We need a radio-controlled tracked slope mower for the contractors who keep road and canal banks. Today people stand on those banks with brush cutters, and they slip. The operator should be able to stay on safe ground, up to 250 m away. The machine has to mow grass and woody shoots up to 15 mm thick on banks of up to 55 degrees, driving across, up or down, in dust and in summer heat of 35 °C. I want a cut at least 1.1 m wide, any cutting height from 40 to 130 mm, 8 km/h on the level, and two hours of hard work without a stop.

It travels on a trailer whose bed is 2.0 m wide and 2.1 m long, and it mustn't weigh more than 650 kg. Crews lash it down at two points, and each must take 5,000 N. The front gets driven into growth, so it must take a shove of 1,500 N. Keep the electrics at 12 V, so that our service kit fits. When somebody hits stop, one failed contact must not keep the machine running, and the blades must stand still within 7 seconds.

We'll build about 100 a year. We're a sheet-metal and welding shop with some turning. We have no press dies or injection moulds, and our deburring tumbler only takes small plates.

# The design

**What a 55 degree bank asks for**

I plan for 530 kg and calculate loads with 570 kg, to leave room for guards.

- Climbing: 570 × 9.81 × sin 55° = 4,580 N along the slope.
- Power: 4,580 N at 3 km/h is 3.8 kW, or about 5.5 kW through hydraulics. At an assumed 10 kW per metre of cut, the blades need 12 kW. An 18.6 kW engine leaves 1.1 kW, too little to rely on at 35 °C with an assumed figure. The blades' need must be measured, and the controller must slow the tracks if power runs short.
- Tipping: the centre of mass must lie low and near the middle of the tracks.
- Liquids: petrol and oil must reach their outlets at 55 degrees.

**Layout**

| Choice | Taken | Alternative, and why it loses |
|---|---|---|
| Place of the deck | between the tracks | Ahead of them: deck 650, tracks 1,180, bars and flaps 540 make 2.37 m. The trailer has 2.1 m. |
| Energy | petrol V-twin, 43 kg | Battery: 18 kW for 2 h is 36 kWh, about 240 kg at 150 Wh/kg. That breaks the 650 kg limit. |
| Blades | three of 420 mm, the middle one 155 further forward | In line at the same 400 spacing they would collide. Staggered, the centres are 429 apart and the paths still overlap by 20. |
| Petrol tank | hung in a two-axis gimbal | Fixed: a quarter full and tilted 55° sideways, petrol covers only 183 of the 480 mm floor. An outlet in the middle sucks air. |

**Tracks that pull and hold**

Each track has its own 16 cm³ variable pump and 250 cm³ wheel motor, so the tracks steer and reverse independently. The sprocket's pitch radius is 137.5 mm, so climbing needs 4,580 × 0.1375 / 2 = 315 N·m per side. The motor gives 480 N·m, and 600 at peak. Turning uphill on one track alone would need 630 N·m, so on the steepest banks both must drive. At 190 rpm the twelve 72 mm links per turn give 9.8 km/h. Spring-applied brakes close when the current fails. Each must hold those 315 N·m with a reserve, and the motor's order doesn't name their torque yet.

A keyed 1:10 taper carries the sprocket hub. Even without the taper's grip, 600 N·m puts about 80 MPa of shear on the 10 × 50 key and 310 MPa on its flank in the hub; drawn C45 yields at about 500.

The idler gives way to stones on a die spring. Its preload is 38 mm × 155 N/mm = 5.9 kN. Reversing at a grip of 1 puts 5.6 kN on the idler, but 6.4 kN at 650 kg, so the track can go slack. A stiffer spring has to be worked out with the longer tracks.

**Cutting and height**

A belt from the electromagnetic clutch turns the spindles at 3,600 × 75 / 70 = 3,860 rpm, which is 85 m/s at the tips. A sprung jockey on the run that leaves the clutch keeps it tight.

Two cross shafts with 140 mm cranks lift the deck, so the cut runs from 30 to 150 mm. The worst leverage is at the top: 110 kg × 9.81 × 1.46 = 1,580 N, against the actuator's 3,500 N. Its pin runs in slots, so the ground can push the deck up by its skids, which run 14 mm under the blades' edges.

**Petrol beside a hot silencer**

At full tilt the tank swings close to the silencer. The silencer is therefore double-walled with mineral wool, and its shield is closed on that side. I estimate 70 °C at the tank's dry wall on a 35 °C day, to be measured. All eight corners of the tank are flattened 225 mm from the gimbal's centre. The front and back edges of the hood's opening lie 236 mm out, so the corners pass with 11 mm to spare when both pivots are on their buffers. Left round, the upper corners would clear the hood by only about 2.5 mm, and a tank that rubs through leaks petrol. If the buffers give 3.3 mm, both pivots turn 2° further, and about 6 mm remain for the hood's tolerance. A slack hose leaves the sump.

The hydraulic oil tank stays fixed. Its ports reach 70 mm in, to the middle, where oil covers them at 55°, whichever way the machine leans. Filled to the glass at 155 mm, it still stands at least 155 − 30 × tan 55° = 112 mm high at the return port, which lies at 90.

**Pieces for a shop that cuts, folds and turns**

| Pieces | Material | Process and what it asks |
|---|---|---|
| Engine plate, deck shell, guards | S235, 2 to 5 mm | laser-cut and bent; open flanges |
| Track beams, portal legs, motor plates | S355, 6 to 12 mm | laser-cut, bent where needed; large edges brushed by hand |
| Rails, beams, nose tube | S235 tube | sawn, then welded |
| Push bar, 42 × 4 | S355 tube | sawn, with bent ends welded on |
| Sprockets, idler wheels, blades | wear steel 450 HB | laser-cut; blades bent and ground |
| Spindles, axles, rollers | C45 | turned |
| Pulleys | aluminium 6061-T6 | turned, hard-anodised against belt wear |
| Hoods | ASA, 4.2 mm | vacuum-formed and routed; leaning walls, 18 mm outside corners |
| Petrol tank | HDPE, 4 mm | rotationally moulded; 4° draft |
| Oil tank | aluminium 5052 | laser-cut, bent, welded |
| Riser, heat shield | stainless 304 | bent; rolled |

**Bought in**

Engine, clutch, pumps, motors, rubber tracks, belts, bearings, actuator, servos, latches, and a radio receiver rated for 300 m. Hoods and petrol tank come from outside moulders, whose tools and price for 100 a year are still to be asked.

**Stopping, wiring and hoses**

A 12 V, 30 Ah battery feeds everything except the starter through a 40 A fuse. The stop has two channels, each through one contact of the button and one of the receiver. One holds the main relay in; the other feeds the relays for ignition, clutch, brakes, fuel, starter and lift. Either alone stops blades and tracks. Pressure hoses pass the engine plate in grommets, and a belly guard covers belts and leads below.

**Building and servicing it**

1. Weld and coat the frame, then fit engine, pumps, shelves and battery.
2. Fit motors and track frames, lever the tracks on, then close the side plates.
3. Fit the clutch and lift shafts, hang the finished deck, and add the belly guard.
4. Fit tank, exhaust, air cleaner, hoods and rear bar.

Two lids lift off to bare the belt on the deck. To change it, the belly guard comes off too, since its keepers stand at the clutch, and a half-inch breaker bar swings the jockey back. The track tensioner is reached with the side plate off. The front hood opens 128°, onto the push bar's stay.

**Check against the brief**

| Target | Verdict |
|---|---|
| 55°, across | Met for tipping: atan(790/325) = 68° |
| 55°, nose down | **Missed** on the move: atan(480/325) = 56° standing still leaves nothing for bumps or braking |
| 55°, nose up | **Missed**: atan(399/325) = 51° with the deck raised |
| Grip at 55° | **Missed** by the lugs alone: it needs tan 55° = 1.43, and the grip of 1 assumed for the idler holds only to 45°. A winch at the top of the bank, which stops with the machine, must be able to hold all of it by a rope if the lugs slip: 650 × 9.81 × sin 55° = 5,220 N before any jerk, on frame eyes for driving across, up and down. The jerk, the eyes' places and the frame behind them have to be worked out together with the longer tracks, which shift the tail beam and the centre of mass. A pull test on wet grass must show from what slope it is needed |
| Cut 1.1 m; 40 to 130 mm | Met: 1,220 mm; 30 to 150 mm |
| Shoots of 15 mm | To be tested |
| 8 km/h | Met by calculation: 9.8 km/h |
| Dust, 35 °C | To be tested, with the oil cooler at full load |
| Two hours | About 20 l at 7.5 l/h gives 2.7 h; to be tested |
| Bed 2.0 × 2.1 m | Met: 1,804 over the lashing rings, about 1,840 over the bars, which leaves 260 for moving the tail beam and its bar back |
| 650 kg | Met on the estimate of 530 kg, and also at the 570 kg of the load cases, which leaves 80 kg for the longer tracks, the rope eyes and the stay; to be weighed |
| Lashing, 5,000 N | Rings rated 10 kN, 86 MPa of shear in the M10 screw; the track beam's open nose behind them is to be load-tested |
| Front, 1,500 N | Met in the middle of the push bar: 1,500 × 1,320 / 4 over 4,150 mm³ = 119 MPa of S355's 355, even without the middle stay; a shove at one end, on its two M8 bolts, is to be tested |
| 250 m; 12 V | Met by the receiver's rating, to be tried on site; met |
| One failed contact | Met by the two channels, each to be tried alone on the first machine |
| Blades still in 7 s | To be tested |

**What I accept, and what stays open**

- On the steepest banks the machine as drawn is safe from tipping only across the slope. The rear bar is too high to catch a backward tip, so the controller warns from 45° nose up and ramps the pumps gently. That doesn't hold the machine, so the tracks must reach further at both ends, and the tail beam, only 32 mm behind the wheel motors, must move back with them. 325 × tan 55° = 464 mm behind the centre of mass only balances; the reserve for bumps and braking has to be worked out, and costs weight and harder turning.
- The riser carries the silencer alone. I estimate its first modes at 43 and 46 Hz, inside the engine's 30 to 60 Hz range, so the engine should not dwell near 2,700 rpm. A cracked riser would blow hot gas at the petrol tank, so a stay from silencer to engine must lift both modes well above the 60 Hz of mowing speed, checked with a tap test, yet let the hot riser grow.
- The engine's own lubrication at 55° must be proved. The oil pressure switch watches it. Common engines of this kind are released for only about 25 to 30°, so the maker must release this one for 55°, carburettor included, or it must give way to one with a dry sump and fuel injection.
- The cut ends about 290 mm inside the machine's edge, so it cannot mow tight against a fence.

The model below doesn't have the longer tracks, the rope eyes or the silencer's stay yet. It can't be released for building until all three are in, and the engine and the brakes' torque are settled.

design.py (build123d, millimetres) builds the pieces and their assembly, and ends with product, the parts list, where each made piece names the folder of its shop programs. Its other words: bodies: what moves as one, the first standing still; joins: how the copies of a body hold; joints: a tree, each at 0 in the pose drawn; stops: copies that meet at the end of a range; loops: pins that close a linkage; couples: gears, screws, belts and cables; rolls: how it runs on the floor; springs: their two ends; cables: drawn only; order: each copy with the way it comes from, and how far; show: about six seconds of the product at work; along: threaded on before the wire is fixed; yearly: how many are made in a year; spec: the ratings, loads, sizes and flows of such a product; drives: what moves each axis. Part 1 of 5:

FILE: design.py
"""Radio-controlled tracked slope mower. It drives toward -y, and +x is its left side."""
import math
from collections import defaultdict
from contextlib import contextmanager
from functools import cache

from build123d import *


# Tracks: 180 x 72 x 35 links. Points on the machine's side are (y, z).
TRACK_X, TRACK_W, LINKS = 790, 180, 35
LUG_H, BAND_T, CORD, HORN_H = 18, 18, 5.5, 22
TREAD_Z = LUG_H + BAND_T
SPROCKET_R, SPROCKET_T, TEETH, IDLER_R, ROLLER_R = 132, 20, 12, 99, 55
SPROCKET, IDLER = (435, TREAD_Z + SPROCKET_R), (-444, TREAD_Z + IDLER_R)
ROLLERS = [(y, TREAD_Z + ROLLER_R) for y in (-205, -30, 217)]
ROLLER_HALF, ROLLER_SEAT, IDLER_HALF, IDLER_SEAT, SLEEVE_L = 56, 40, 47.5, 31.5, 19
ROLLER_WAIST, SLEEVE_BORE, SPACER_BORE, AXLE_TAP, BOSS_TAP, POST_TAP = (31, 34), 20.2, 10.5, 29, 30, 22  # radius and half width; bores; depths
BEAM_HALF, BEAM_T, BEAM_TOP, BEAM_Y = 79, 6, 215, (-508, -285, 275)  # nose, start of the web, tail
FORK_HALF, FORK_T, FORK_BACK, YOKE_T, ADJUST = 72.5, 8, -235, 20, (-30, 50)
SLIDE_L, SLIDE_H, SLIDE_PLAY = 40, 18, 0.4  # blocks in the beam's slots carry the idler
SLIDE_SHIM, SLIDE_WASHER = (10, 16, 1), (10.5, 30, 2.5)  # on the inner block: the washer laps the slot with play, so that the bolted wall takes the idler's side load both ways
ROD_Z, ROD_END, ROD_L, ROD_BORE, BULKHEAD_Y, BULKHEAD_T, HAND_HOLE = 166, 200, 490, 16.5, 146, 15, (-32, 163)
RECOIL_D, RECOIL_BORE, RECOIL_FREE, RECOIL_L, RECOIL, RECOIL_FLANGE = 63, 38, 254, 216, 25, 6  # an ISO 10243 die spring lets the idler give way to a stone
SPANNER_Y, SPANNER_Z = (-112, -6), (120, 194)  # the window runs on from the hand hole to the tensioner's nuts, between two rollers; the side plate comes off for the spanner
PLATE_GAP, PLATE_T, PLATE_SEAM = 7, 4, 190
PLATE_SCREW, RING_SCREW = (217, 188), (-421, 157)
FRONT_BOSSES = [(y, z) for y in (-345, -280) for z in (100, 170)]
REAR_BOSSES = [(y, z) for y in (95, 160) for z in (100, 170)]
HUB_L, HUB_FACE, HUB_PCD, IDLER_PCD = 65, 45, 102, 90
HUB_X = TRACK_X - SPROCKET_T / 2 - HUB_FACE
TAPER_D, TAPER, HUB_THREAD = 35, 10, (20, 1.5, 27)  # the motor's 1:10 taper shaft, and its thread's diameter, pitch and length
MOTOR_KEY = (10, 50, 11, 31)  # width, length, floor from the axis, middle
HUB_KEYWAY, PULLEY_KEYWAY, CRANK_KEYWAY, PUMP_KEYWAY, SERVO_KEYWAY = (10, 19.3), (8, 15.8), (6.35, 17.2), (5, 9.8), (4, 7.8)  # width, floor from the axis, to DIN 6885 and SAE
MOTOR_BOLTS = [(a * 52, b * 52) for a in (1, -1) for b in (1, -1)]

# Frame
FRAME_X, MOTOR_PLATE_T, LEG_T, FLOOR_Z, FLOOR_T = 660, 10, 12, 360, 5
FLOOR_HALF, FLOOR_Y, FLOOR_CORNER = FRAME_X - MOTOR_PLATE_T, (125, 578), (585, 530)
PORTAL_Y, PORTAL_W, RAIL_H, LEG_KNEE, LEG_LEAN = -416, 100, 60, 312, 28
RAIL_X, RAIL_W, RAIL_END, TUBE_WALL = 500, 40, 260, 3
RAIL_TOP, PORTAL_BACK = FLOOR_Z + RAIL_H, PORTAL_Y + PORTAL_W / 2
PORTAL_HALF = FRAME_X - LEG_T / math.cos(math.radians(LEG_LEAN)) - (FLOOR_Z + RAIL_H / 2 - LEG_KNEE) * math.tan(math.radians(LEG_LEAN))
NOSE_TUBE, NOSE_HALF, NOSE_D = (-602, 422), 335, 50
TAIL_TUBE, TAIL_W = (565, 155), 60
BAR_X, BAR_D, BAR_R, BAR_BOLTS = 600, 42, 85, [(630, 138), (630, 172)]
REAR_BAR = [(BAR_X, 655, 166), (BAR_X, 755, 180), (BAR_X, 945, 352)]
PLATE, BAR_LUG_T, TAB_T, TAIL_T, BAR_WALL, THIN_WALL = 8, 12, 4, 4, 2.5, 2  # links and lugs, the rear bar's lugs, tabs, tail bracket, tubes
EDGE_BREAK = 0.3  # on open cut edges of pieces too large for the tumbler; brushed by hand after laser or saw, so no machine step makes it
DOWEL_HOLE = 7.97  # reamed, for dowels 8 m6

HOOD_R, HOOD_T = 18, 4.2
NOSE_TOP, NOSE_CREASE, NOSE_TIP, NOSE_FOOT = (454, -492, 704), (500, -655, 505), (526, -672, 455), (655, -508, 333)
SEAM_TOP, SEAM_FOOT, BROW, TAIL_TOP = (454, 70, 704), (655, 46, 333), (461, 170, 770), (461, 682, 770)
HIP, TAIL_KNEE, TAIL_FOOT = (726, 525, 372), (452, 682, 325), (452, 583, 217)
FRONT_HEM, NOSE_HEM, NOSE_TRIM, TAIL_HEM, SEAM_GAP = 342, 470, -676, 378, 14
FRONT_TOP, REAR_TOP, SHOULDER_TOP = SEAM_TOP[2] + HOOD_R, BROW[2] + HOOD_R, 912
SHOULDER_X, SHOULDER_Y = (238, 386), (162, 295, 520)  # its front leans 45 degrees to leave the tool
SHOULDER_HOLES = [(y, 843) for y in (273, 370, 467)]
NOSE_CUT, TAIL_CUT = [(689, -496), (513, -708)], [(800, 522), (461, 590, 20)]  # the edges that are trimmed, seen from above
FRONT_SEAM = [(690, 36), (460, 64), (260, 64), (260, 42, 8), (-215, 42, 8), (-215, 64), (-460, 64), (-690, 36)]
HEM_EASE, FLANK_SCREW = 3, (-255, 693)  # the front hood's hem, which swings back as it opens, stands so far off the seal
FRONT_EDGE = [(x, y - HEM_EASE, *r) if abs(x) == FRONT_SEAM[0][0] else (x, y, *r) for x, y, *r in FRONT_SEAM]
REAR_SEAM = [(737, 257), (671, 52.3), (460, FRONT_SEAM[1][1] + SEAM_GAP)]
TANK_OPENING = [(x, y, 25) for x, y in ((-446, -460), (236, -460), (236, 12), (-446, 12))]
ENGINE_OPENING = [(-205, 20), (262, 20), (262, 118, 15), (192, 150, 15), (165, 480, 15), (122, 625), (-122, 625), (-165, 480, 15), (-205, 150, 15)]
HANDLES, HANDLE_SPAN = [(310, 402, SHOULDER_TOP), (-310, 402, REAR_TOP)], 122
STOP_AT, KEY_AT, AERIAL_AT, WHIP_L, HOOD_POST = (359, 623), (276, 623), (-225, 645), 330, (440, 290)
TAIL_SCREWS, TAIL_SCREW_UP = (-330, -110, 110, 330), 40
HINGE_X, HINGE_AT, HOOD_OPEN = 272, (-678, 459), 128
LATCH_X, LATCH_Z, LATCH_BACK, LATCH_PIVOT, LATCH_OPEN, BAIL_OPEN = 350, 442, 24, 20, 100, 130
BAIL_L, BAIL_D, BAIL_HALF, BAIL_PIN, HOOK_H = 52, 4, 14, (-11, 9), 14  # each lever shuts 26 degrees or more past centre; its nuts are set 1.5 short, and the seal and hoods give that much

# Deck
DECK_HALF, DECK_T, DECK_Z, SKIRT_Z, DECK_Y = 632, 4, 252, 144, (-690, -195, -40)  # front, end of the sides, back
DECK_CORNER, COVER_Z, COVER_T, COVER_SEAM = 530, 322, 2.5, 1
SKIRT_NOSE, SKID_W, SKID_T, SKID_R, SKID_TAIL = [(DECK_Y[0], SKIRT_Z + 70), (DECK_Y[0] + 48, SKIRT_Z)], 20, 8, 12, -175
DECK_BACK, BACK_T = [(DECK_HALF - 10, DECK_Y[1] - 19), (DECK_CORNER - 4, DECK_Y[2] - 8)], 3
BLADE_D, BLADE_W, BLADE_T, BLADE_Z = 420, 60, 5, 150
DISH_D, DISH_H, DISH_SEAT, DISH_BORE = 90, 13, 4, 30  # it shields the blade's bolt and rides over humps
SPINDLES = {"left": (400, -275), "middle": (0, -430), "right": (-400, -275)}  # the blades pass 6 behind a flap that is pushed in
SPINDLE_PCD, SPINDLE_Z, DOUBLER_T, DOG_R = 110, DECK_Z - DECK_T, 6, 22
BELT_Z, CLUTCH_BELT_Z, DECK_PULLEY_R, CLUTCH_R, JOCKEY_R = 285, 228, 70, 75, 63.5
DEEP_GROOVE = 6  # the rims stand so far over the belt, which runs askew by up to 6 degrees at the ends of the lift
FIXED_JOCKEY, ARM_PIVOT, ARM_TURN, ARM_SWING = (-170, -290), (155, -90), -15, (-14, 12)
ARM_L, ARM_T, ARM_HALF, ARM_HUB, BOSS_D, SQUARE_DRIVE = 140, 12, 20, (28, 27.6), 32, 12.9  # a 1/2 inch breaker bar swings the arm back with 76 N m
SPRING_D, SPRING_WIRE, SPRING_COILS, SPRING_FREE, SPRING_L = 36, 4.5, 44, 256, 404  # it pulls 450 N, for 430 N on the belt's slack run; the engine's torque needs 280
SPRING_Z, ANCHOR_T = DECK_Z + 20, 6
GUIDE_AT, GUIDE_T, GUIDE_SEAT = (-378, 222), 15, 6  # pads on the skirts, 1 clear of the portal's legs, take the deck's side load
B_BELT, XPA_BELT = (17, 11, 4), (12.7, 10, 2.75)  # width, height, height above the datum line
FLANK = math.tan(math.radians(19))
COVER_POSTS, LID_POSTS = [(150, -640), (585, -650), (570, -250)], [(60, -545), (270, -340), (410, -70), (45, -75)]  # on each side
LID_EDGE, LID_GAP = [(428, -385, 20), (235, -400, 30), (115, -585, 60)], 1.5  # the lids lift out, and bare the whole belt
PUSH_D, PUSH_PAD, PUSH_ROOT, PUSH_TOP, PUSH_HALF, PUSH_BOLTS = 33.7, 10, (-645, 248), (-835, 382), 470, (25, 85)
PUSH_WALL, CRUSH_D, CRUSH_WALL, CRUSH_L, CRUSH_HOLE = 4, 16, 3.5, 36, 16.25  # sleeves through the bar take the bolts' squeeze
PUSH_X, PUSH_SLEEVE, FLAP_SLEEVE = DECK_HALF + PUSH_PAD + CRUSH_L / 2, 42, 16
FLAP_ROD, FLAP_PITCH, FLAP_H, FLAP_LIP, FLAP_LEAN, FLAP_T = (-745, 306), 248, 138, 40, 14, 2
FLAP_RAIL_HALF, FLAP_RAIL_Y, FLAP_RAIL_BOLT, FLAP_RAIL_LIP = 630, (-765, -672), (-650, 348), 295  # the lip stops a flap that swings out while it is still 3 below the blades

# Deck lift
SHAFT_Y, SHAFT_Z, SHAFT_D, SHAFT_HALF = {"front": -410, "rear": 45}, 471.5, 25, 523
CRANK_X, CRANK_L, CRANK_RISE, LIFT = 446, 140, 60, (-120, 0)
LEVER_X, LEVER_L, TIE_R, CLEVIS = 410, 110, 70, 33  # the levers stand close to the left pillow blocks, with room to weld beside the cranks
MOWING = -50  # the actuator's place for a cut of 80
FLOAT, FLOAT_SLOT = 45, 12.3  # the actuator only pushes: its pin runs in slots, and lets the ground lift the deck by 55
HANGER_Z, RAM_FOOT, PAD_T, BLOCK_BOLTS, INSERT_SCREW = 345, (-335, 475), 15, 105, 14.8
DRAG_DECK, DRAG_FRAME = (-225, 215), (40, 150)
CRANK_A = math.asin(CRANK_RISE / CRANK_L)
HANGER_Y = {k: y - CRANK_L * math.cos(CRANK_A) for k, y in SHAFT_Y.items()}
RAM_EYE = (SHAFT_Y["rear"] + LEVER_L * math.sin(CRANK_A), SHAFT_Z + LEVER_L * math.cos(CRANK_A))

# Engine and hydraulics
ENGINE_Y, ENGINE_PCD, PTO_D, PTO_END, PUMP_X, PUMP_BOLT = 430, 254, 28.575, -109.5, 325, 53  # SAE crankshaft end, 1 1/8 x 4 5/16 inch
PUMP_PULLEY_R, PULLEY_Z, PULLEY_H, GROOVE_IN = 75, 306, 37, 10  # an XPA belt on 150 pulleys carries 11 kW at 3600 rpm, and the engine has 9.3 for each pump
TENSIONER, TENSIONER_L, TENSIONER_R, TENSIONER_TURN, TENSIONER_PEG = (215, 110), 80, 50, 224, 17  # from the crankshaft, on each pump belt's slack run; it keeps 160 N there, and 140 bar needs 100
SPIGOT_L, SPIGOT_FLANGE = 34, 6  # it fills the clutch's bore under the crankshaft's end
GUARD_HALF, GUARD_Y, GUARD_Z, GUARD_T, GUARD_LIP = 425, (-15, 532), 150, 2, 40
GUARD_POSTS, KEEPER_AT, KEEPER_D, KEEPER_L = [(s * 395, y) for s in (1, -1) for y in (150, 518)], (88, 30), 10, 94  # the keepers stand 3 off the clutch's rim
CONTROL_Z, PUMP_FACE, SERVO_OFF = 60, 50, 45
SHELF_X, SHELF_W, SHELF_HALF, SHELF_H, SHELF_T, SHELF_FOOT, SHELF_BOLT = 312, 160, 102, 240, 3, 119, 55
OIL_W, OIL_L, OIL_H, OIL_T, OIL_BOLTS = 140, 156, 230, 3, [(a * 40, b * 90) for a in (1, -1) for b in (1, -1)]
HOSE_X, HOSE_Y, PILOT_HOLE, CLUTCH_HOLE, CLUTCH_ARM = 450, 72, (394, 262), (-200, 538), 100
HOSE_HOLES = [*[(s * HOSE_X, ENGINE_Y + k * HOSE_Y) for s in (1, -1) for k in (1, -1)], PILOT_HOLE, CLUTCH_HOLE]
UNITS = {"Brake valve": (385, 185), "Oil cooler": (580, 400), "Oil filter": (585, 215), "Radio receiver": (-385, 185), "Fuel valve": (-300, 165), "Main fuse": (-585, 200)}
UNIT_BOLT = 20
SUCTION_D = 18  # hose of bore 12, all the way from the tank to both charge pumps
BATTERY_AT, BATTERY, STRAP_FOOT, STRAP_T = (-560, 400), (126, 166, 175), 105, 2
FOAM_T, FOAM_FITTED = 8, 5.5  # strips on five sides take up the battery's tolerance
STRAP, STRAP_R = (BATTERY[1] / 2 + FOAM_FITTED + STRAP_T, BATTERY[2] + FOAM_FITTED + 2 * STRAP_T, STRAP_FOOT + 12, 30), 3  # half span, height, end of the feet, width
BOX, BOX_WALL, BOX_SCREWS = (160, 190, 70), 3, [(a * 69, b * 84) for a in (1, -1) for b in (1, -1)]
GLAND_Z, GLAND_L, PLUG_IN = 50, 22, 12  # the plugs go straight down into the board, so far inside its edge, and the leads pass over them
GLANDS = {  # the way out of the box, and the place along that wall
    "supply": ((-1, 0), -39), "earth": ((-1, 0), -13), "right servo": ((-1, 0), 13), "receiver": ((-1, 0), 39), "engine": ((1, 0), -14), "clutch": ((1, 0), 28),
    "fuel valve": ((0, -1), -30), "brake valve": ((0, -1), 0), "lift": ((0, -1), 30), "left servo": ((0, 1), -30), "stop": ((0, 1), 0), "key": ((0, 1), 30)}
BOARD, BOARD_T, BOARD_HOLES = (120, 130), 1.6, [(a * 55, b * 60) for a in (1, -1) for b in (1, -1)]

# Tank, intake and exhaust
GIMBAL, HOOP, HOOP_D, HOOP_R, SWING = (-107, -224, 725), (318, 203), 25, 50, 55
TANK, TANK_Z, TANK_T, TANK_R, TANK_DRAFT, FILLER = (480, 308, 179), 606, 4, (55, 36, 25), 4, (25, -77)  # radii: upright, top and bottom edges
BAND_X, BAND_W, BAND_DEPTH, BAND_RAMP, TANK_BOSS = 130, 44, 3, 20, 90
TANK_LUG, LUG_Z = (80, 164), (10, 40)  # width and reach of the lugs that the clamps hold
TANK_KNEE = (150, 30)  # from here the bottom rises to the ends at this angle, so that its corners pass the hood
TANK_FACET, FACET_R = 225, 15  # all corners are flattened so far from the gimbal's centre, and pass the hood with both pivots at their buffers; the radius is round the lower flats
FUEL_LOOP, FUEL_TIE = (110, 0, -45), (*GIMBAL[:2], 405)  # from the barb the hose swings out so far; it is free as far as its tie on the beam
GIMBAL_PLAY, SHIM, GIMBAL_SCREW = 0.4, 3, 16  # 0 to 6 of shims at each pivot take up the weldments' errors and leave this play
GIMBAL_GAP, LEG_HALF = HOOP_D / 2 + SHIM + GIMBAL_PLAY, 36
LEG_Y, CRADLE_Z = HOOP[1] - GIMBAL_GAP - 1, TANK_Z - GIMBAL[2] - PLATE
LEG_HEAD = [(LEG_HALF, -28, 20), (11, 14, 11)]
BUFFER, BUFFER_AT = 20, 95  # rubber buffers in the hoop meet the edges of posts and legs so far under the pivots
POST_X, POST_FOOT = HOOP[0] - GIMBAL_GAP - 1 - PLATE, FLOOR_Z + RAIL_W - GIMBAL[2]
CRADLE_R, KEEL_R, KEEL_T = 185, 170, 15  # both stay within 225 of the gimbal's centre, so that they pass the hood at any tilt; the keel outweighs the petrol that runs to the low side
CLAMP, CLAMP_X, SUMP, TANK_OUTLET, OUTLET_L = (60, 22, 15), 18, (196, 240, 25), (0, 0, -6), 30
CLEANER, CLEANER_D, SILENCER, SHIELD_D, SHIELD_L, SHIELD_T = (5, 190, 897), 150, (42, 3, 923), 100, 250, 1
SHIELD_SLOTS, SHIELD_SLOT, SHIELD_SCREW = (3, 65), (42, 7), 95  # count and pitch along it; length, width
SHIELD_PLAY = 0.6  # the shield slides over the silencer's two bands, and its screws draw it down on them
SILENCER_R = (SHIELD_D - SHIELD_PLAY) / 2 - SHIELD_T
CAN_R, TAIL_PIPE_R, TAIL_PIPE_END = SILENCER_R - 7, 17, -350
SILENCER_T, CAN_WOOL, TAIL_WOOL = 1, 10, 2  # can and tail pipe have two walls with mineral wool between, which keeps their heat off the tank
SHIELD_ROWS = [22.5 * (k + 0.5) for k in range(3, 16)]  # degrees from its seam, which lies below; the side that the tank swings up to is closed
EXHAUST, EXHAUST_D, EXHAUST_BOLT = [(216, 108, 590), (216, 108, 690), (216, 46, 856)], 38, 36
EXHAUST_WALL, EXHAUST_T = 3, 8  # the riser alone carries the silencer; its first modes, 43 and 46 Hz, lie between the governed engine's 30 and 60
ELBOW_D, SOCKET_L, LAGGING_D, GASKET_T = 47, 35, 46, 1.5  # the gasket as squeezed from 2
SADDLE_Z, SADDLE_BOLT, SADDLE_EAR, SADDLE_CROWN = (-33, -11), 34, 13, 24
LOCK_Z, LOCK_HOLE = sum(SADDLE_Z) / 2, 5.1  # a screw in the back of the socket enters the riser, so that the silencer can't work round
SHROUD_TOP, CARBURETTOR = 368, (-20, -270, 325)

MID_MIN = (Align.CENTER, Align.CENTER, Align.MIN)
UP, DOWN, AHEAD, ASTERN = (0, 0, 1), (0, 0, -1), (0, -1, 0), (0, 1, 0)
SIDES = {"left": 1, "right": -1}


# ---------------------------------------------------------------- sketch and solid features

def polar(r, degrees, centre=(0, 0)):
    return (centre[0] + r * math.cos(math.radians(degrees)), centre[1] + r * math.sin(math.radians(degrees)))


def bolt_circle(pcd, count, start=45, centre=(0, 0)):
    return [polar(pcd / 2, start + 360 * k / count, centre) for k in range(count)]


def mirrored(half):
    """A whole outline from its +x half."""
    return [*half, *[(-p[0], *p[1:]) for p in reversed(half)]]


def contour(points, r=0):
    """A face through the corners (x, y), rounded with r or with a corner's own third number."""
    corners = []
    for before, p, after in zip([points[-1], *points], points, [*points[1:], points[0]]):
        at, radius = Vector(*p[:2]), p[2] if len(p) > 2 else r
        u, v = (Vector(*before[:2]) - at).normalized(), (Vector(*after[:2]) - at).normalized()
        half = math.radians(u.get_angle(v)) / 2
        corners.append([at + u * radius / math.tan(half), at + (u + v).normalized() * (radius / math.sin(half) - radius), at + v * radius / math.tan(half)] if radius else [at])
    edges = []
    for corner, following in zip(corners, [*corners[1:], corners[0]]):
        if len(corner) == 3:
            edges.append(Edge.make_three_point_arc(*corner))
        if (following[0] - corner[-1]).length > 1e-5:
            edges.append(Edge.make_line(corner[-1], following[0]))
    face = Face(Wire(edges))
    return face if face.normal_at().Z > 0 else -face


def outline(points, r=0, mode=Mode.ADD):
    add(contour(points, r), mode=mode)


def folded(points, t, r):
    """The section of a folded sheet that lies to the left of the points; r is the inside radius."""
    ways = [(Vector(*b) - Vector(*a)).normalized() for a, b in zip(points, points[1:])]
    near, far = [], []
    for p, u, v in zip(points, [ways[0], *ways], [*ways, ways[-1]]):
        turn, across = u.cross(v).Z, Vector(-u.Y - v.Y, u.X + v.X) * t / (1 + u.dot(v))
        near.append((*p, 0 if abs(turn) < 1e-9 else r + t * (turn > 0)))
        far.append((p[0] + across.X, p[1] + across.Y, 0 if abs(turn) < 1e-9 else r + t * (turn < 0)))
    return contour(near + far[::-1])


def folds(points, t, r):
    add(folded(points, t, r))


def wraps(wheels):
    """For a band that runs anticlockwise round wheels (x, y, r; r < 0 on its back): the angles at which it meets and leaves each."""
    leaves = [math.degrees(math.atan2(b[1] - a[1], b[0] - a[0]) - math.acos((a[2] - b[2]) / math.dist(a[:2], b[:2]))) for a, b in zip(wheels, [*wheels[1:], wheels[0]])]
    return [(meets, meets + (left - meets) % math.copysign(360, w[2])) for w, meets, left in zip(wheels, [leaves[-1], *leaves], leaves)]


def band(wheels):
    arcs = [[polar(w[2], a, w) for a in (a0, (a0 + a1) / 2, a1)] for w, (a0, a1) in zip(wheels, wraps(wheels))]
    return Wire([edge for arc, following in zip(arcs, [*arcs[1:], arcs[0]]) for edge in (Edge.make_three_point_arc(*arc), Edge.make_line(arc[2], following[0]))])


def lobes(*circles, mode=Mode.ADD):
    add(Face(band(circles)), mode=mode)


def holes(d, *points):
    with Locations(*points):
        Circle(d / 2, mode=Mode.SUBTRACT)


def slot(a, b, w):
    lobes((*a, w / 2), (*b, w / 2), mode=Mode.SUBTRACT)


def axis(at, way=UP, x_dir=None):
    return Location(Plane(at, x_dir=x_dir, z_dir=way))


def peg(d, at, way, length, mode=Mode.ADD):
    with Locations(axis(at, way)):
        Cylinder(d / 2, length, align=MID_MIN, mode=mode)


def bore(d, at, way, depth):
    peg(d, at, way, depth, Mode.SUBTRACT)


def block(x, y, z, r=0, mode=Mode.ADD):
    """A box between the pairs x, y and z, its upright edges rounded with r."""
    extrude(Pos(Z=z[0]) * contour([(x[0], y[0]), (x[1], y[0]), (x[1], y[1]), (x[0], y[1])], r), z[1] - z[0], dir=UP, mode=mode)


def spun(profile, at=Location(), mode=Mode.ADD):
    """A profile of (radius, z) revolved."""
    add(at * Solid.revolve(Plane.XZ * contour(profile), 360, Axis.Z), mode=mode)


def pipe(points, d, bend, wall=0, mode=Mode.ADD):
    path = bent_path(points, bend)
    start = Plane(points[0], z_dir=Vector(points[1]) - Vector(points[0]))
    add(Solid.sweep(Face(Wire.make_circle(d / 2, start), [Wire.make_circle(d / 2 - wall, start)] if wall else []), path), mode=mode)


def bent_path(points, r):
    points, edges = [Vector(p) for p in points], []
    start = points[0]
    for before, at, after in zip(points, points[1:], points[2:]):
        u, v = (before - at).normalized(), (after - at).normalized()
        half = math.radians(u.get_angle(v)) / 2
        a, b = at + u * r / math.tan(half), at + v * r / math.tan(half)
        edges += [Edge.make_line(start, a), Edge.make_three_point_arc(a, at + (u + v).normalized() * (r / math.sin(half) - r), b)]
        start = b
    return Wire([*edges, Edge.make_line(start, points[-1])])


def break_edges(p, t, size):
    """Breaks the cut edges along both faces of a sheet or tube, t thick. Screw holes stay square."""
    if size:
        normals = defaultdict(list)
        for face in p.faces():
            for edge in face.edges():
                normals[edge].append(face.normal_at(edge @ 0.5))
        square = [edge for edge, pair in normals.items() if len(pair) == 2 and pair[0].get_angle(pair[1]) > 60]
        chamfer([edge for edge in square if abs(edge.length - t) > 0.1 and not (edge.is_closed and edge.length < 50)], size)


def box_tube(w, h):
    RectangleRounded(w, h, 2 * TUBE_WALL)
    RectangleRounded(w - 2 * TUBE_WALL, h - 2 * TUBE_WALL, TUBE_WALL, mode=Mode.SUBTRACT)


def keyway(w, to, z):
    block((0, to), (-w / 2, w / 2), z, mode=Mode.SUBTRACT)


def key_seat(w, length, floor, z):
    with BuildSketch(Plane.YZ.offset(floor)) as seat:
        with Locations((0, z)):
            SlotOverall(length, w, rotation=90)
    extrude(seat.sketch, 10, mode=Mode.SUBTRACT)


def vee(belt, datum, z, deeper=0):
    """The corners of a pulley's groove, from below."""
    top, depth, half = datum + belt[2] + deeper, belt[1] + 3 + deeper, belt[0] / 2 + deeper * FLANK
    return [(top, z - half), (top - depth, z - half + depth * FLANK), (top - depth, z + half - depth * FLANK), (top, z + half)]


def tapped(threads):
    for t in threads:
        if not t["male"]:
            way = Vector(t["to"]) - Vector(t["from"])
            bore(t["d"], t["from"], way, way.length)


def thread(d, at, way, length, male=False, pitch=None):
    return {"male": male, "d": d, "pitch": pitch or PITCH[d], "from": list(at), "to": list(Vector(at) + Vector(way) * length)}


# ---------------------------------------------------------------- standard parts

PITCH = {3: 0.5, 4: 0.7, 5: 0.8, 6: 1, 8: 1.25, 10: 1.5, 12: 1.75, 16: 2, 20: 2.5}
FLATS = {5: 8, 6: 10, 8: 13, 10: 16, 12: 18, 16: 24, 20: 30}
HEX_HEAD = {6: 4, 8: 5.3, 10: 6.4, 12: 7.5}
CAP_HEAD = {3: 5.5, 4: 7, 5: 8.5, 6: 10, 8: 13, 10: 16}
BUTTON_HEAD = {4: (7.6, 2.2), 5: (9.5, 2.75), 6: (10.5, 3.3), 8: (14, 4.4), 10: (17.5, 5.5)}
NUT_H = {5: (4.7, 6.2), 6: (5.2, 7), 8: (6.8, 9.2), 10: (8.4, 11.4), 16: (14.8, 19.6), 20: (14, 20)}
BEARINGS = {6204: (20, 28.6, 47, 14), 6205: (25, 33.6, 52, 15)}
SEAT_PRESS, SHAFT_PRESS = 0.02, 0.01  # pressed rings sit in N7 or on k5, against a shoulder
RING_SLIDE, END_FLOAT = 0.02, 0.3  # a ring that stands still slides, in G7 or on g6, so that no pair is clamped through its balls
PIN_R, CLEVIS_PIN = 5.99, 50  # shoulder screws 12 f9


def hexagon(flats, z0, z1, mode=Mode.ADD):
    extrude(Pos(Z=z0) * contour(bolt_circle(flats / math.cos(math.pi / 6), 6, 0)), z1 - z0, dir=UP, mode=mode)


@cache
def make_bolt(d, length):
    with BuildPart() as p:
        hexagon(FLATS[d], 0, HEX_HEAD[d])
        peg(d, (0, 0, 0), DOWN, length)
    return p.part


@cache
def make_cap_screw(d, length):
    with BuildPart() as p:
        peg(CAP_HEAD[d], (0, 0, 0), UP, d)
        hexagon(0.8 * d, d / 2, d, Mode.SUBTRACT)
        peg(d, (0, 0, 0), DOWN, length)
    return p.part


@cache
def make_button_screw(d, length):
    across, high = BUTTON_HEAD[d]
    with BuildPart() as p:
        spun([(0, -length), (d / 2, -length), (d / 2, 0), (across / 2, 0), (across / 2, 0.2 * high), (0.4 * across, 0.62 * high), (0.22 * across, high), (0, high)])
        hexagon(0.6 * d, 0.4 * high, high, Mode.SUBTRACT)
    return p.part


@cache
def make_set_screw(d, length):
    with BuildPart() as p:
        peg(d, (0, 0, 0), DOWN, length)
        hexagon(d / 2, -2, 0, Mode.SUBTRACT)
    return p.part


@cache
def make_nut(d, locking=False):
    with BuildPart() as p:
        hexagon(FLATS[d], 0, NUT_H[d][0])
        if locking:
            peg(0.9 * FLATS[d], (0, 0, 0), UP, NUT_H[d][1])
        bore(d, (0, 0, 0), UP, 30)
    return p.part


@cache
def make_flat_nut(d, flats, high):
    with BuildPart() as p:
        hexagon(flats, 0, high)
        bore(d, (0, 0, 0), UP, high)
    return p.part


@cache
def make_spindle_nut():
    with BuildPart() as p:
        spun([(10, 0), (16, 0), (16, 6.6), (14, 6.6), (14, 9.6, 1), (10, 9.6)])
        with PolarLocations(16, 4):
            Box(4, 4, 20, mode=Mode.SUBTRACT)
    return p.part


@cache
def make_ring(inside, outside, length):
    """A washer, or with no bore a dowel."""
    with BuildPart() as p:
        peg(outside, (0, 0, 0), UP, length)
        if inside:
            bore(inside, (0, 0, 0), UP, length)
    return p.part


@cache
def make_bearing_inner(size):
    d, shoulder, _, width = BEARINGS[size]
    return make_ring(d, shoulder, width)


@cache
def make_bearing_outer(size):
    _, shoulder, d, width = BEARINGS[size]
    with BuildPart() as p:
        seal, land = shoulder / 2 + 0.2, d / 2 - 3
        spun([(seal, 0.3), (land, 0.3), (land, 0), (d / 2, 0), (d / 2, width), (land, width), (land, width - 0.3), (seal, width - 0.3)])
    return p.part


@cache
def make_key(w, h, length):
    with BuildPart() as p:
        with BuildSketch():
            SlotOverall(length, w)
        extrude(amount=h)
    return p.part


@cache
def make_shoulder_screw(length):
    with BuildPart() as p:
        spun([(0, -16), (5, -16), (5, 0), (PIN_R, 0), (PIN_R, length), (9, length), (9, length + 9), (0, length + 9)])
        hexagon(6, length + 4, length + 9, Mode.SUBTRACT)
    return p.part


@cache
def make_grommet():
    with BuildPart() as p:
        spun([(16, 3, 2), (23, 3, 2), (23, 0), (20, 0), (20, -FLOOR_T), (22, -FLOOR_T), (20, -FLOOR_T - 3), (16, -FLOOR_T - 3, 2)])
    return p.part


@cache
def make_tube_plug(d):
    with BuildPart() as p:
        spun([(0, 4), (d / 2, 4, 3), (d / 2, 0), (d / 2 - BAR_WALL + 0.02, 0), (d / 2 - BAR_WALL + 0.02, -9), (d / 2 - BAR_WALL - 1, -10), (d / 2 - 5, -10), (d / 2 - 5, 1), (0, 1)])
    return p.part


@cache
def make_pivot_bush():
    with BuildPart() as p:
        spun([(6.03, 0), (10, 0), (10, 1), (7.02, 1), (7.02, 9), (6.03, 9)])
    return p.part


BLIND_RIVET_D = 4  # body diameter
BLIND_RIVET_GRIP = HOOD_T + 1.5  # stack that it is drawn set in
BLIND_RIVET_HEAD = 8.4  # head diameter
BLIND_RIVET_RIM = 0.59  # thickness of the head's rim, over the sheet
BLIND_RIVET_CROWN = 1.7  # height of the head over the sheet
BLIND_RIVET_SINK = 0.0  # depth of the 120 degree countersink, 0 for a dome head
BLIND_RIVET_BULB = 5.8  # diameter of the set blind end
BLIND_RIVET_MANDREL = 2.45  # mandrel diameter


def make_blind_rivet_body():
    bore, back = BLIND_RIVET_MANDREL / 2, -BLIND_RIVET_GRIP
    with BuildPart() as body:
        with BuildSketch(Plane.XZ):
            with BuildLine():
                Polyline((BLIND_RIVET_HEAD / 2, BLIND_RIVET_RIM), (BLIND_RIVET_HEAD / 2, 0), (BLIND_RIVET_D / 2, -BLIND_RIVET_SINK), (BLIND_RIVET_D / 2, back))
                Spline((BLIND_RIVET_D / 2, back), (BLIND_RIVET_BULB / 2, back - 0.4 * BLIND_RIVET_D), (0.54 * BLIND_RIVET_D, back - BLIND_RIVET_D), tangents=((1, 0), (-0.2, -1)))  # swollen by the mandrel
                Polyline((0.54 * BLIND_RIVET_D, back - BLIND_RIVET_D), (bore, back - BLIND_RIVET_D), (bore, BLIND_RIVET_CROWN))
                ThreePointArc((bore, BLIND_RIVET_CROWN), (0.32 * BLIND_RIVET_HEAD, BLIND_RIVET_RIM + 0.72 * (BLIND_RIVET_CROWN - BLIND_RIVET_RIM)), (BLIND_RIVET_HEAD / 2, BLIND_RIVET_RIM))
            make_face()
        revolve(axis=Axis.Z)
    return body.part


def make_blind_rivet_mandrel():
    top, tail = 0.3 * BLIND_RIVET_CROWN, -BLIND_RIVET_GRIP - BLIND_RIVET_D
    with BuildPart() as mandrel:
        with Locations((0, 0, (top + tail) / 2)):
            Cylinder(BLIND_RIVET_MANDREL / 2, top - tail)  # broken off inside the head
        with Locations((0, 0, tail - 0.2 * BLIND_RIVET_D)):
            Cylinder(0.46 * BLIND_RIVET_D, 0.4 * BLIND_RIVET_D)
        fillet(mandrel.edges().group_by(Axis.Z)[0], 0.25 * BLIND_RIVET_D)
    return mandrel.part


@cache
def make_tension_rod():
    with BuildPart() as p:
        peg(16, (0, 0, 0), DOWN, ROD_L)
    return p.part


# ---------------------------------------------------------------- hoods

def across(p):
    return (-p[0], *p[1:])


def facet(a, b, c, inside=(0, 100, 550)):
    """The plane through three corners, facing outward."""
    normal = (Vector(b) - Vector(a)).cross(Vector(c) - Vector(a))
    return Plane(a, z_dir=normal if normal.dot(Vector(a) - Vector(inside)) > 0 else -normal)


def span(a, b):
    return facet(a, b, across(a))


def flanks(*corners):
    return [facet(*corners), facet(*map(across, corners))]


@cache
def core(name):
    """The faceted body that a hood's skin stands off from. It runs on past the edges that are trimmed."""
    (x0, x1), (y0, y1, y2), top, low = SHOULDER_X, SHOULDER_Y, SHOULDER_TOP - HOOD_R, BROW[2] - 30
    crown, within = [(x0 + 9, y1, top), (x1 - 9, y1, top), (x1 - 9, y2 - 9, top), (x0 + 9, y2 - 9, top)], (HANDLES[0][0], HANDLES[0][1], top - 60)
    base = [(x0, y0, BROW[2]), (x1, y0, BROW[2]), (x1, y2, BROW[2]), (x0, y2, BROW[2])]
    facets = {
        "front": [span(NOSE_TOP, SEAM_TOP), span(NOSE_TOP, NOSE_CREASE), span(NOSE_CREASE, NOSE_TIP), *flanks(NOSE_TOP, SEAM_TOP, SEAM_FOOT), *flanks(NOSE_TOP, NOSE_TIP, NOSE_FOOT),
                  Plane((0, 130, SEAM_TOP[2]), z_dir=(0, 1, 0.1)), Plane((0, 0, 100), z_dir=DOWN)],
        "rear": [span(BROW, TAIL_TOP), span(BROW, SEAM_TOP), span(TAIL_TOP, TAIL_KNEE), span(TAIL_KNEE, TAIL_FOOT), *flanks(BROW, TAIL_TOP, HIP), *flanks(BROW, SEAM_TOP, SEAM_FOOT),
                 *flanks(TAIL_TOP, HIP, TAIL_KNEE), *flanks(HIP, TAIL_KNEE, TAIL_FOOT), Plane((0, 20, 260), z_dir=(0, -1, -1))],
        "shoulder": [facet(*crown[:3], within), *[facet(crown[k - 1], crown[k], base[k], within) for k in range(4)], Plane((0, 0, low), z_dir=DOWN)],
    }[name]
    with BuildPart() as p:
        with Locations((0, 0, 500)):
            Box(2400, 2400, 2400)
        for plane in facets:
            split(bisect_by=plane, keep=Keep.BOTTOM)
    return p.part.solid()


@cache
def skin(name, depth=0):
    """The solid whose surface lies so deep under a hood's outside."""
    return core(name).offset_3d(None, HOOD_R - depth, kind=Kind.ARC)


@cache
def rear_skin(depth=0):
    hood, shoulder = skin("rear", depth), skin("shoulder", depth)
    both = hood.fuse(shoulder).solid()
    return both.fillet(8 + depth, [e for e in both.edges() if all(s.shell().distance_to(e @ 0.5) < 0.001 for s in (hood, shoulder))]).solid()


def outside(plane):
    return plane.offset(HOOD_R)


def meet(*planes):
    a, b, c = (p.z_dir for p in planes)
    u, v, w = (p.z_dir.dot(p.origin) for p in planes)
    return (b.cross(c) * u + c.cross(a) * v + a.cross(b) * w) / a.dot(b.cross(c))


def latch_seats():
    """For each latch: the seat of its base on the rear hood, the seat of its catch on the front hood, and the bail's angle."""
    seats = []
    for k, s in enumerate((1, -1)):
        for rear, front, level in ((span(BROW, SEAM_TOP), span(NOSE_TOP, SEAM_TOP), Plane.YZ.offset(s * LATCH_X)),
                                   (flanks(BROW, SEAM_TOP, SEAM_FOOT)[k], flanks(NOSE_TOP, SEAM_TOP, SEAM_FOOT)[k], Plane.XY.offset(LATCH_Z))):
            crease, along = meet(outside(rear), outside(front), level), rear.z_dir.cross(front.z_dir).normalized()
            ways = [w if w.Y < 0 else -w for w in (along.cross(rear.z_dir), along.cross(front.z_dir))]
            pin = crease - ways[0] * (LATCH_BACK - BAIL_PIN[0]) + rear.z_dir * BAIL_PIN[1]
            fall = HOOK_H - (pin - crease).dot(front.z_dir)
            end = pin + front.z_dir * fall + ways[1] * math.sqrt(BAIL_L ** 2 - fall ** 2)
            rise = math.degrees(math.asin((end - pin).dot(rear.z_dir) / BAIL_L))
            seats.append((axis(crease - ways[0] * LATCH_BACK, rear.z_dir, ways[0]), axis(end - front.z_dir * HOOK_H, front.z_dir, ways[1]), rise))
    return seats


LATCHES, LATCH_HOLES, CATCH_HOLES = latch_seats(), [(-32, 15), (-32, -15)], [(11, 7), (11, -7)]
LIP, UNDERCUT = outside(span(NOSE_CREASE, NOSE_TIP)), outside(span(TAIL_KNEE, TAIL_FOOT))
LIP_SEAT = Plane(meet(LIP, Plane.XY.offset(NOSE_HEM), Plane.YZ), x_dir=(1, 0, 0), z_dir=LIP.z_dir)
TAIL_SEAT = Plane(meet(UNDERCUT, Plane.XZ.offset(-TAIL_CUT[1][1]), Plane.YZ), x_dir=(-1, 0, 0), z_dir=UNDERCUT.z_dir)
HINGE_HOLES, WING_SEAT = (-26, 0, 26), Pos(0, -HINGE_AT[0], -HINGE_AT[1]) * LIP_SEAT.location * Pos(Z=-HOOD_T)
HINGE_SCREWS = [LIP_SEAT.location * Pos(s * HINGE_X + x, 18) for s in (1, -1) for x in HINGE_HOLES]
HOOD_SCREWS = [TAIL_SEAT.location * Pos(x, TAIL_SCREW_UP) for x in TAIL_SCREWS]
HANDLE_SCREWS = [Pos(x, y + k * HANDLE_SPAN / 2, z) for x, y, z in HANDLES for k in (1, -1)]
RIGHT_FLANK = outside(flanks(NOSE_TOP, SEAM_TOP, SEAM_FOOT)[1])
FLANK_SEAT = axis(meet(RIGHT_FLANK, Plane.XZ.offset(-FLANK_SCREW[0]), Plane.XY.offset(FLANK_SCREW[1])), RIGHT_FLANK.z_dir)


def through_hood(d, seats):
    with Locations(*seats):
        Cylinder(d / 2, 4 * HOOD_T, mode=Mode.SUBTRACT)


@cache
def make_front_hood():
    outer, inner = skin("front"), skin("front", HOOD_T)
    with BuildPart() as p:
        add(outer)
        add(inner, mode=Mode.SUBTRACT)
        with BuildSketch(Plane.XY.offset(FRONT_HEM)):
            outline([*mirrored(NOSE_CUT)[::-1], *FRONT_EDGE])
            outline(TANK_OPENING, mode=Mode.SUBTRACT)
        extrude(amount=FRONT_TOP, mode=Mode.INTERSECT)
        block((-700, 700), (-800, NOSE_TRIM), (0, NOSE_HEM), mode=Mode.SUBTRACT)
        through_hood(5.5, [*HINGE_SCREWS, FLANK_SEAT])
        through_hood(4.1, [catch * Pos(at) for _, catch, _ in LATCHES for at in CATCH_HOLES])
    return p.part


@cache
def make_rear_hood():
    outer, inner = rear_skin(), rear_skin(HOOD_T)
    with BuildPart() as p:
        add(outer)
        add(inner, mode=Mode.SUBTRACT)
        with BuildSketch(Plane.XY.offset(-100)):
            outline(mirrored([(REAR_SEAM[0][0], 800), *REAR_SEAM]))
        extrude(amount=1100, mode=Mode.INTERSECT)
        with BuildSketch(Plane.XY.offset(TAIL_HEM)):
            outline(mirrored([(TAIL_CUT[0][0], 400), *TAIL_CUT]))
        extrude(amount=-600, mode=Mode.SUBTRACT)
        block((-800, 800), (0, 450), (-200, 300), mode=Mode.SUBTRACT)
        with BuildSketch(Plane.XY.offset(650)):
            outline(ENGINE_OPENING)
        extrude(amount=200, mode=Mode.SUBTRACT)
        for y, z in SHOULDER_HOLES:
            bore(20, (SHOULDER_X[0] - 30, y, z), (1, 0, 0), 210)
        through_hood(22.5, [Pos(*STOP_AT, REAR_TOP), Pos(*KEY_AT, REAR_TOP)])
        through_hood(11, [Pos(*AERIAL_AT, REAR_TOP)])
        through_hood(9, HANDLE_SCREWS + HOOD_SCREWS)
        through_hood(4.1, [base * Pos(at) for base, _, _ in LATCHES for at in LATCH_HOLES])
    return p.part


@cache
def make_seam_seal(s):
    """It fills the seam, and its inner lip carries the front hood's edge."""
    edge = [(s * x, y) for x, y in FRONT_SEAM[:2]] + [FRONT_SEAM[2 if s > 0 else 5]]
    strips = [(skin(name, top) - skin(name, HOOD_T + 3), ahead) for name, top, ahead in (("front", -1.5, 0), ("front", HOOD_T, 12), ("rear", -1.5, -SEAM_GAP / 2))]
    with BuildPart() as p:
        for shell, ahead in strips:
            plan = Pos(Z=FRONT_HEM) * contour([*[(x, y - ahead) for x, y in edge], *[(x, y + SEAM_GAP) for x, y in reversed(edge)]])
            add(shell & Solid.extrude(plan, (0, 0, FRONT_TOP)))
    return p.part


@cache
def make_handle():
    half = HANDLE_SPAN / 2
    with BuildPart() as p:
        with BuildSketch(Plane.YZ):
            outline(mirrored([(half + 9, 0), (half + 9, 46, 22)]))
            outline(mirrored([(half - 9, 0), (half - 9, 33, 10)]), mode=Mode.SUBTRACT)
        extrude(amount=12, both=True)
        fillet([e for e in p.edges() if abs(e.center().X) > 11.9 and e.center().Z > 1], 4)
        tapped(THREADS["Handle"])
    return p.part


@cache
def make_latch_base():
    with BuildPart() as p:
        block((-40, 6), (-8, 8), (0, 1.5), 3)
        block((-40, -24), (-21, 21), (0, 1.5), 4)
        with BuildSketch(Plane.XZ):
            outline([(-5, 0), (5, 0), (5, LATCH_PIVOT + 5, 4.9), (-5, LATCH_PIVOT + 5, 4.9)])
        extrude(amount=6.5, both=True)
        peg(4, (0, -9, LATCH_PIVOT), ASTERN, 18)
        for at in LATCH_HOLES:
            bore(4.1, at, UP, 2)
    return p.part


@cache
def make_latch_lever():
    """Shut, its heel stands on the base."""
    with BuildPart() as p:
        with BuildSketch(Plane.XZ):
            outline([(6, 15, 4), (6, 27, 5), (-40, 27), (-80, 30, 5), (-80, 17, 5), (-42, 17), (-20, 1.5), (-6, 1.5, 3)])
            holes(4.1, (0, LATCH_PIVOT))
            holes(8.1, BAIL_PIN)
        extrude(amount=9, both=True)
        fillet(p.edges().filter_by(Plane.XZ).filter_by_position(Axis.X, -81, -41), 3)
        block((-38, 8), (-6.8, 6.8), (0, 24), mode=Mode.SUBTRACT)
        block((-10, 8), (-6.8, 6.8), (0, 30), mode=Mode.SUBTRACT)
    return p.part

@cache
def make_latch_bail():
    """A U-bolt through a trunnion, with a nut on each side of it."""
    with BuildPart() as p:
        pipe([(-8.5, -BAIL_HALF, 0), (BAIL_L, -BAIL_HALF, 0), (BAIL_L, BAIL_HALF, 0), (-8.5, BAIL_HALF, 0)], BAIL_D, 6)
        peg(8, (0, -BAIL_HALF - 5, 0), ASTERN, 2 * BAIL_HALF + 10)
        for s in (1, -1):
            for x in (-6.5, 3.3):
                with BuildSketch(Plane.YZ.offset(x)):
                    with Locations((s * BAIL_HALF, 0)):
                        RegularPolygon(3.5, 6, major_radius=False)
                extrude(amount=3.2)
    return p.part


@cache
def make_latch_catch():
    """The bail lies in the throat of the hook, under its lip."""
    r = BAIL_D / 2
    with BuildPart() as p:
        block((-6, 17), (-13, 13), (0, 1.5), 3)
        with BuildSketch(Plane.XZ):
            outline([(-6, 0), (-r, 0), (-r, HOOK_H + r, r), (3, HOOK_H + r), (3, HOOK_H + r + 3), (-6, HOOK_H + r + 3, 5)])
        extrude(amount=6, both=True)
        for at in CATCH_HOLES:
            bore(4.1, at, UP, 2)
    return p.part


@cache
def make_hinge_leaf():
    """The leaf on the frame; the pin runs along x through the origin."""
    with BuildPart() as p:
        block((-38, 38), (7, 45), (-4, -1))
        for x in (-38, 18):
            peg(12, (x, 0, 0), (1, 0, 0), 20)
            block((x, x + 20), (0, 8), (-4, -1))
        peg(6, (-38, 0, 0), (1, 0, 0), 76)
        for x in HINGE_HOLES[::2]:
            bore(5.5, (x, 32, -5), UP, 5)
    return p.part


@cache
def make_hinge_wing():
    """The leaf behind the hood's lip."""
    with BuildPart() as p:
        add(WING_SEAT * Solid.make_box(76, 31, 3, Plane((-38, -2, -3))))
        add(WING_SEAT * Solid.make_box(35, 10, 3, Plane((-17.5, -10, -3))))
        peg(12, (-17.5, 0, 0), (1, 0, 0), 35)
        bore(6.1, (-20, 0, 0), (1, 0, 0), 40)
        for x in HINGE_HOLES:
            bore(5.5, (WING_SEAT * Pos(x, 18)).position, -LIP.z_dir, 3)
    return p.part


@cache
def make_stop_button():
    with BuildPart() as p:
        spun([(0, -20), (11, -20), (11, 0), (15, 0), (15, 12), (10, 14), (10, 26), (20, 30), (20, 38), (12, 44), (0, 45)])
    return p.part


@cache
def make_key_switch():
    with BuildPart() as p:
        spun([(0, -20), (11, -20), (11, 0), (15, 0), (14, 6), (0, 6)])
        block((-1, 1), (-5, 5), (0, 6), mode=Mode.SUBTRACT)
    return p.part


@cache
def make_contact_block():
    with BuildPart() as p:
        peg(32, (0, 0, 0), DOWN, 17)
        block((-15, 15), (-20, 20), (-50, -17), 2)
        tapped(THREADS["Stop contacts"])
    return p.part


@cache
def make_aerial():
    with BuildPart() as p:
        spun([(0, -18), (5, -18), (5, 0), (17, 0), (16, 14), (9, 22), (8, 34, 4), (0, 34)])
    return p.part


@cache
def make_buffer(d, stud):
    with BuildPart() as p:
        peg(d, (0, 0, 0), UP, BUFFER)
        peg(stud, (0, 0, 0), DOWN, 16)
    return p.part


# ---------------------------------------------------------------- running gear

def track_loop(depth):
    """The band's outline, so far outside its running face."""
    return [(*SPROCKET, SPROCKET_R + depth), (*IDLER, IDLER_R + depth)]


@cache
def make_track():
    cord = band(track_loop(CORD))

    def link(k):
        at, way = cord.position_at(k / LINKS % 1), cord.tangent_at(k / LINKS % 1)
        return axis((0, at.X, at.Y), (0, way.Y, -way.X), (1, 0, 0)) * Pos(Z=-CORD)

    def frustum(low, high, z0, z1):
        return Solid.make_loft([Wire.make_polygon([(x, y, z) for x, y in shape]) for shape, z in ((low, z0), (high, z1))], ruled=True)

    edge = TRACK_W / 2 - 1
    lugs = [frustum([(s * 16, -12), (s * edge, -24), (s * edge, 22), (s * 16, 16)], [(s * 22, -5), (s * (edge - 3), -12), (s * (edge - 3), 10), (s * 22, 9)], BAND_T - 4, TREAD_Z - 0.01) for s in (1, -1)]
    horns = [frustum([(s * 13.5, -13), (s * 31, -13), (s * 31, 13), (s * 13.5, 13)], [(s * 16, -6), (s * 26, -6), (s * 26, 6), (s * 16, 6)], 2, -HORN_H) for s in (1, -1)]
    window = Solid.make_box(25, 42, 30, Plane((-12.5, -21, -6)))
    with BuildPart() as p:
        with BuildSketch(Plane.YZ):
            lobes(*track_loop(BAND_T))
            lobes(*track_loop(0), mode=Mode.SUBTRACT)
        extrude(amount=TRACK_W / 2, both=True)
        add([link(k + shift) * feature for k in range(LINKS) for feature, shift in ((lugs[0], 0.5), (lugs[1], 0), (horns[0], 0.5), (horns[1], 0.5))], clean=False)
        add([link(k) * window for k in range(LINKS)], mode=Mode.SUBTRACT, clean=False)
    return p.part


@cache
def make_sprocket():
    tooth = contour([(SPROCKET_R - 5, -18), (SPROCKET_R + 16, -8, 5), (SPROCKET_R + 16, 8, 5), (SPROCKET_R - 5, 18)])
    with BuildPart() as p:
        with BuildSketch():
            Circle(SPROCKET_R)
            with PolarLocations(0, TEETH):
                add(tooth)
            holes(70.5, (0, 0))
            holes(44, *bolt_circle(186, 6, 30))
            holes(11, *bolt_circle(HUB_PCD, 6, 0))
        extrude(amount=SPROCKET_T)
    return p.part


def taper_r(z):
    return (TAPER_D - z / TAPER) / 2


@cache
def make_sprocket_hub():
    with BuildPart() as p:
        with BuildSketch(Plane.XZ):
            outline([(taper_r(0), 0), (31, 0), (32, 1), (32, HUB_FACE - 15), (63, HUB_FACE - 15), (64, HUB_FACE - 14), (64, HUB_FACE - 1), (63, HUB_FACE), (35, HUB_FACE), (35, HUB_L - 1), (34, HUB_L), (taper_r(HUB_L), HUB_L)])
        revolve(axis=Axis.Z)
        keyway(*HUB_KEYWAY, (0, HUB_L))
        for at in bolt_circle(HUB_PCD, 6, 0):
            bore(10, at, UP, HUB_L)
    return p.part


@cache
def make_wheel_motor():
    with BuildPart() as p:
        block((-68, 68), (-68, 68), (-18, 0), 16)
        spun([(0, -215), (60, -215), (66, -208), (66, -165), (56, -160), (56, -125), (60, -125), (60, -70), (52, -65), (52, -18), (54, 0), (54, 12), (46, 14), (43, 80), (0, 80)])
        block((-35, 35), (40, 68), (-120, -72), 4)
        for x in (-20, 20):  # pressure ports, 3/4-16 O-ring boss
            peg(22, (x, 68, -96), ASTERN, 14)
        peg(14, (0, 60, -186), ASTERN, 16)
        bore(40.2, (0, 0, 80), DOWN, 126)
        tapped(THREADS["Wheel motor"])
    return p.part


@cache
def make_motor_shaft():
    """z = 0 at the wide end of the hub, which the nut draws up the taper."""
    (d, _, length), end = HUB_THREAD, HUB_L - 2
    with BuildPart() as p:
        spun([(0, -130), (20, -130), (20, -3), (taper_r(-3), -3), (taper_r(end), end), (d / 2, end), (d / 2, end + length), (0, end + length)])
        key_seat(*MOTOR_KEY)
    return p.part


def bearing_bore(half, seat):
    """The inside of a wheel on two 6204, from its upper face down."""
    r = (BEARINGS[6204][2] - SEAT_PRESS) / 2
    return [(r + 0.5, half), (r, half - 0.5), (r, seat), (20.5, seat), (20.5, -seat), (r, -seat), (r, 0.5 - half), (r + 0.5, -half)]


@cache
def make_roller():
    half = [ROLLER_WAIST, (ROLLER_R - 1, ROLLER_WAIST[1]), (ROLLER_R, ROLLER_WAIST[1] + 1), (ROLLER_R, ROLLER_HALF - 2), (ROLLER_R - 2, ROLLER_HALF)]
    with BuildPart() as p:
        with BuildSketch(Plane.XZ):
            outline([*[(r, -z) for r, z in reversed(half)], *half, *bearing_bore(ROLLER_HALF, ROLLER_SEAT)])
        revolve(axis=Axis.Z)
    return p.part


@cache
def make_idler_hub():
    with BuildPart() as p:
        with BuildSketch(Plane.XZ):
            face = SPROCKET_T / 2
            outline([(31, -IDLER_HALF), (32, 1 - IDLER_HALF), (32, -face - 13), (57, -face - 13), (58, -face - 12), (58, -face - 1), (57, -face), (32, -face), (32, IDLER_HALF - 1), (31, IDLER_HALF), *bearing_bore(IDLER_HALF, IDLER_SEAT)])
        revolve(axis=Axis.Z)
        for at in bolt_circle(IDLER_PCD, 4):
            bore(10, at, DOWN, IDLER_HALF)
    return p.part


@cache
def make_idler_wheel():
    with BuildPart() as p:
        with BuildSketch():
            Circle(IDLER_R)
            holes(64.5, (0, 0))
            holes(28, *bolt_circle(130, 4, 0))
            holes(11, *bolt_circle(IDLER_PCD, 4))
        extrude(amount=SPROCKET_T)
    return p.part


def axle(seat):
    end = seat + BEARINGS[6204][3] + SLEEVE_L
    r = (BEARINGS[6204][0] - RING_SLIDE) / 2
    half = [(13, seat - END_FLOAT), (r, seat - END_FLOAT), (r, end - 1), (9, end), (0, end)]
    with BuildPart() as p:
        with BuildSketch(Plane.XZ):
            outline([*[(r, -z) for r, z in reversed(half)], *half])
        revolve(axis=Axis.Z)
        for s in (1, -1):
            bore(10, (0, 0, s * end), (0, 0, -s), AXLE_TAP)
    return p.part


@cache
def make_roller_axle():
    return axle(ROLLER_SEAT)


@cache
def make_idler_axle():
    return axle(IDLER_SEAT)


def spacer(inside, outside, length):
    with BuildPart() as p:
        with BuildSketch(Plane.XZ):
            outline([(inside / 2, 0), (outside / 2 - 0.5, 0), (outside / 2, 0.5), (outside / 2, length - 0.5), (outside / 2 - 0.5, length), (inside / 2, length)])
        revolve(axis=Axis.Z)
    return p.part


def post(d, length, screw, depth):
    """A round post, tapped at its top."""
    with BuildPart() as p:
        with BuildSketch(Plane.XZ):
            outline([(0, 0), (d / 2, 0), (d / 2, length - 1), (d / 2 - 1, length), (0, length)])
        revolve(axis=Axis.Z)
        bore(screw, (0, 0, length), DOWN, depth)
    return p.part


@cache
def make_axle_sleeve():
    return spacer(SLEEVE_BORE, 28, SLEEVE_L - END_FLOAT)
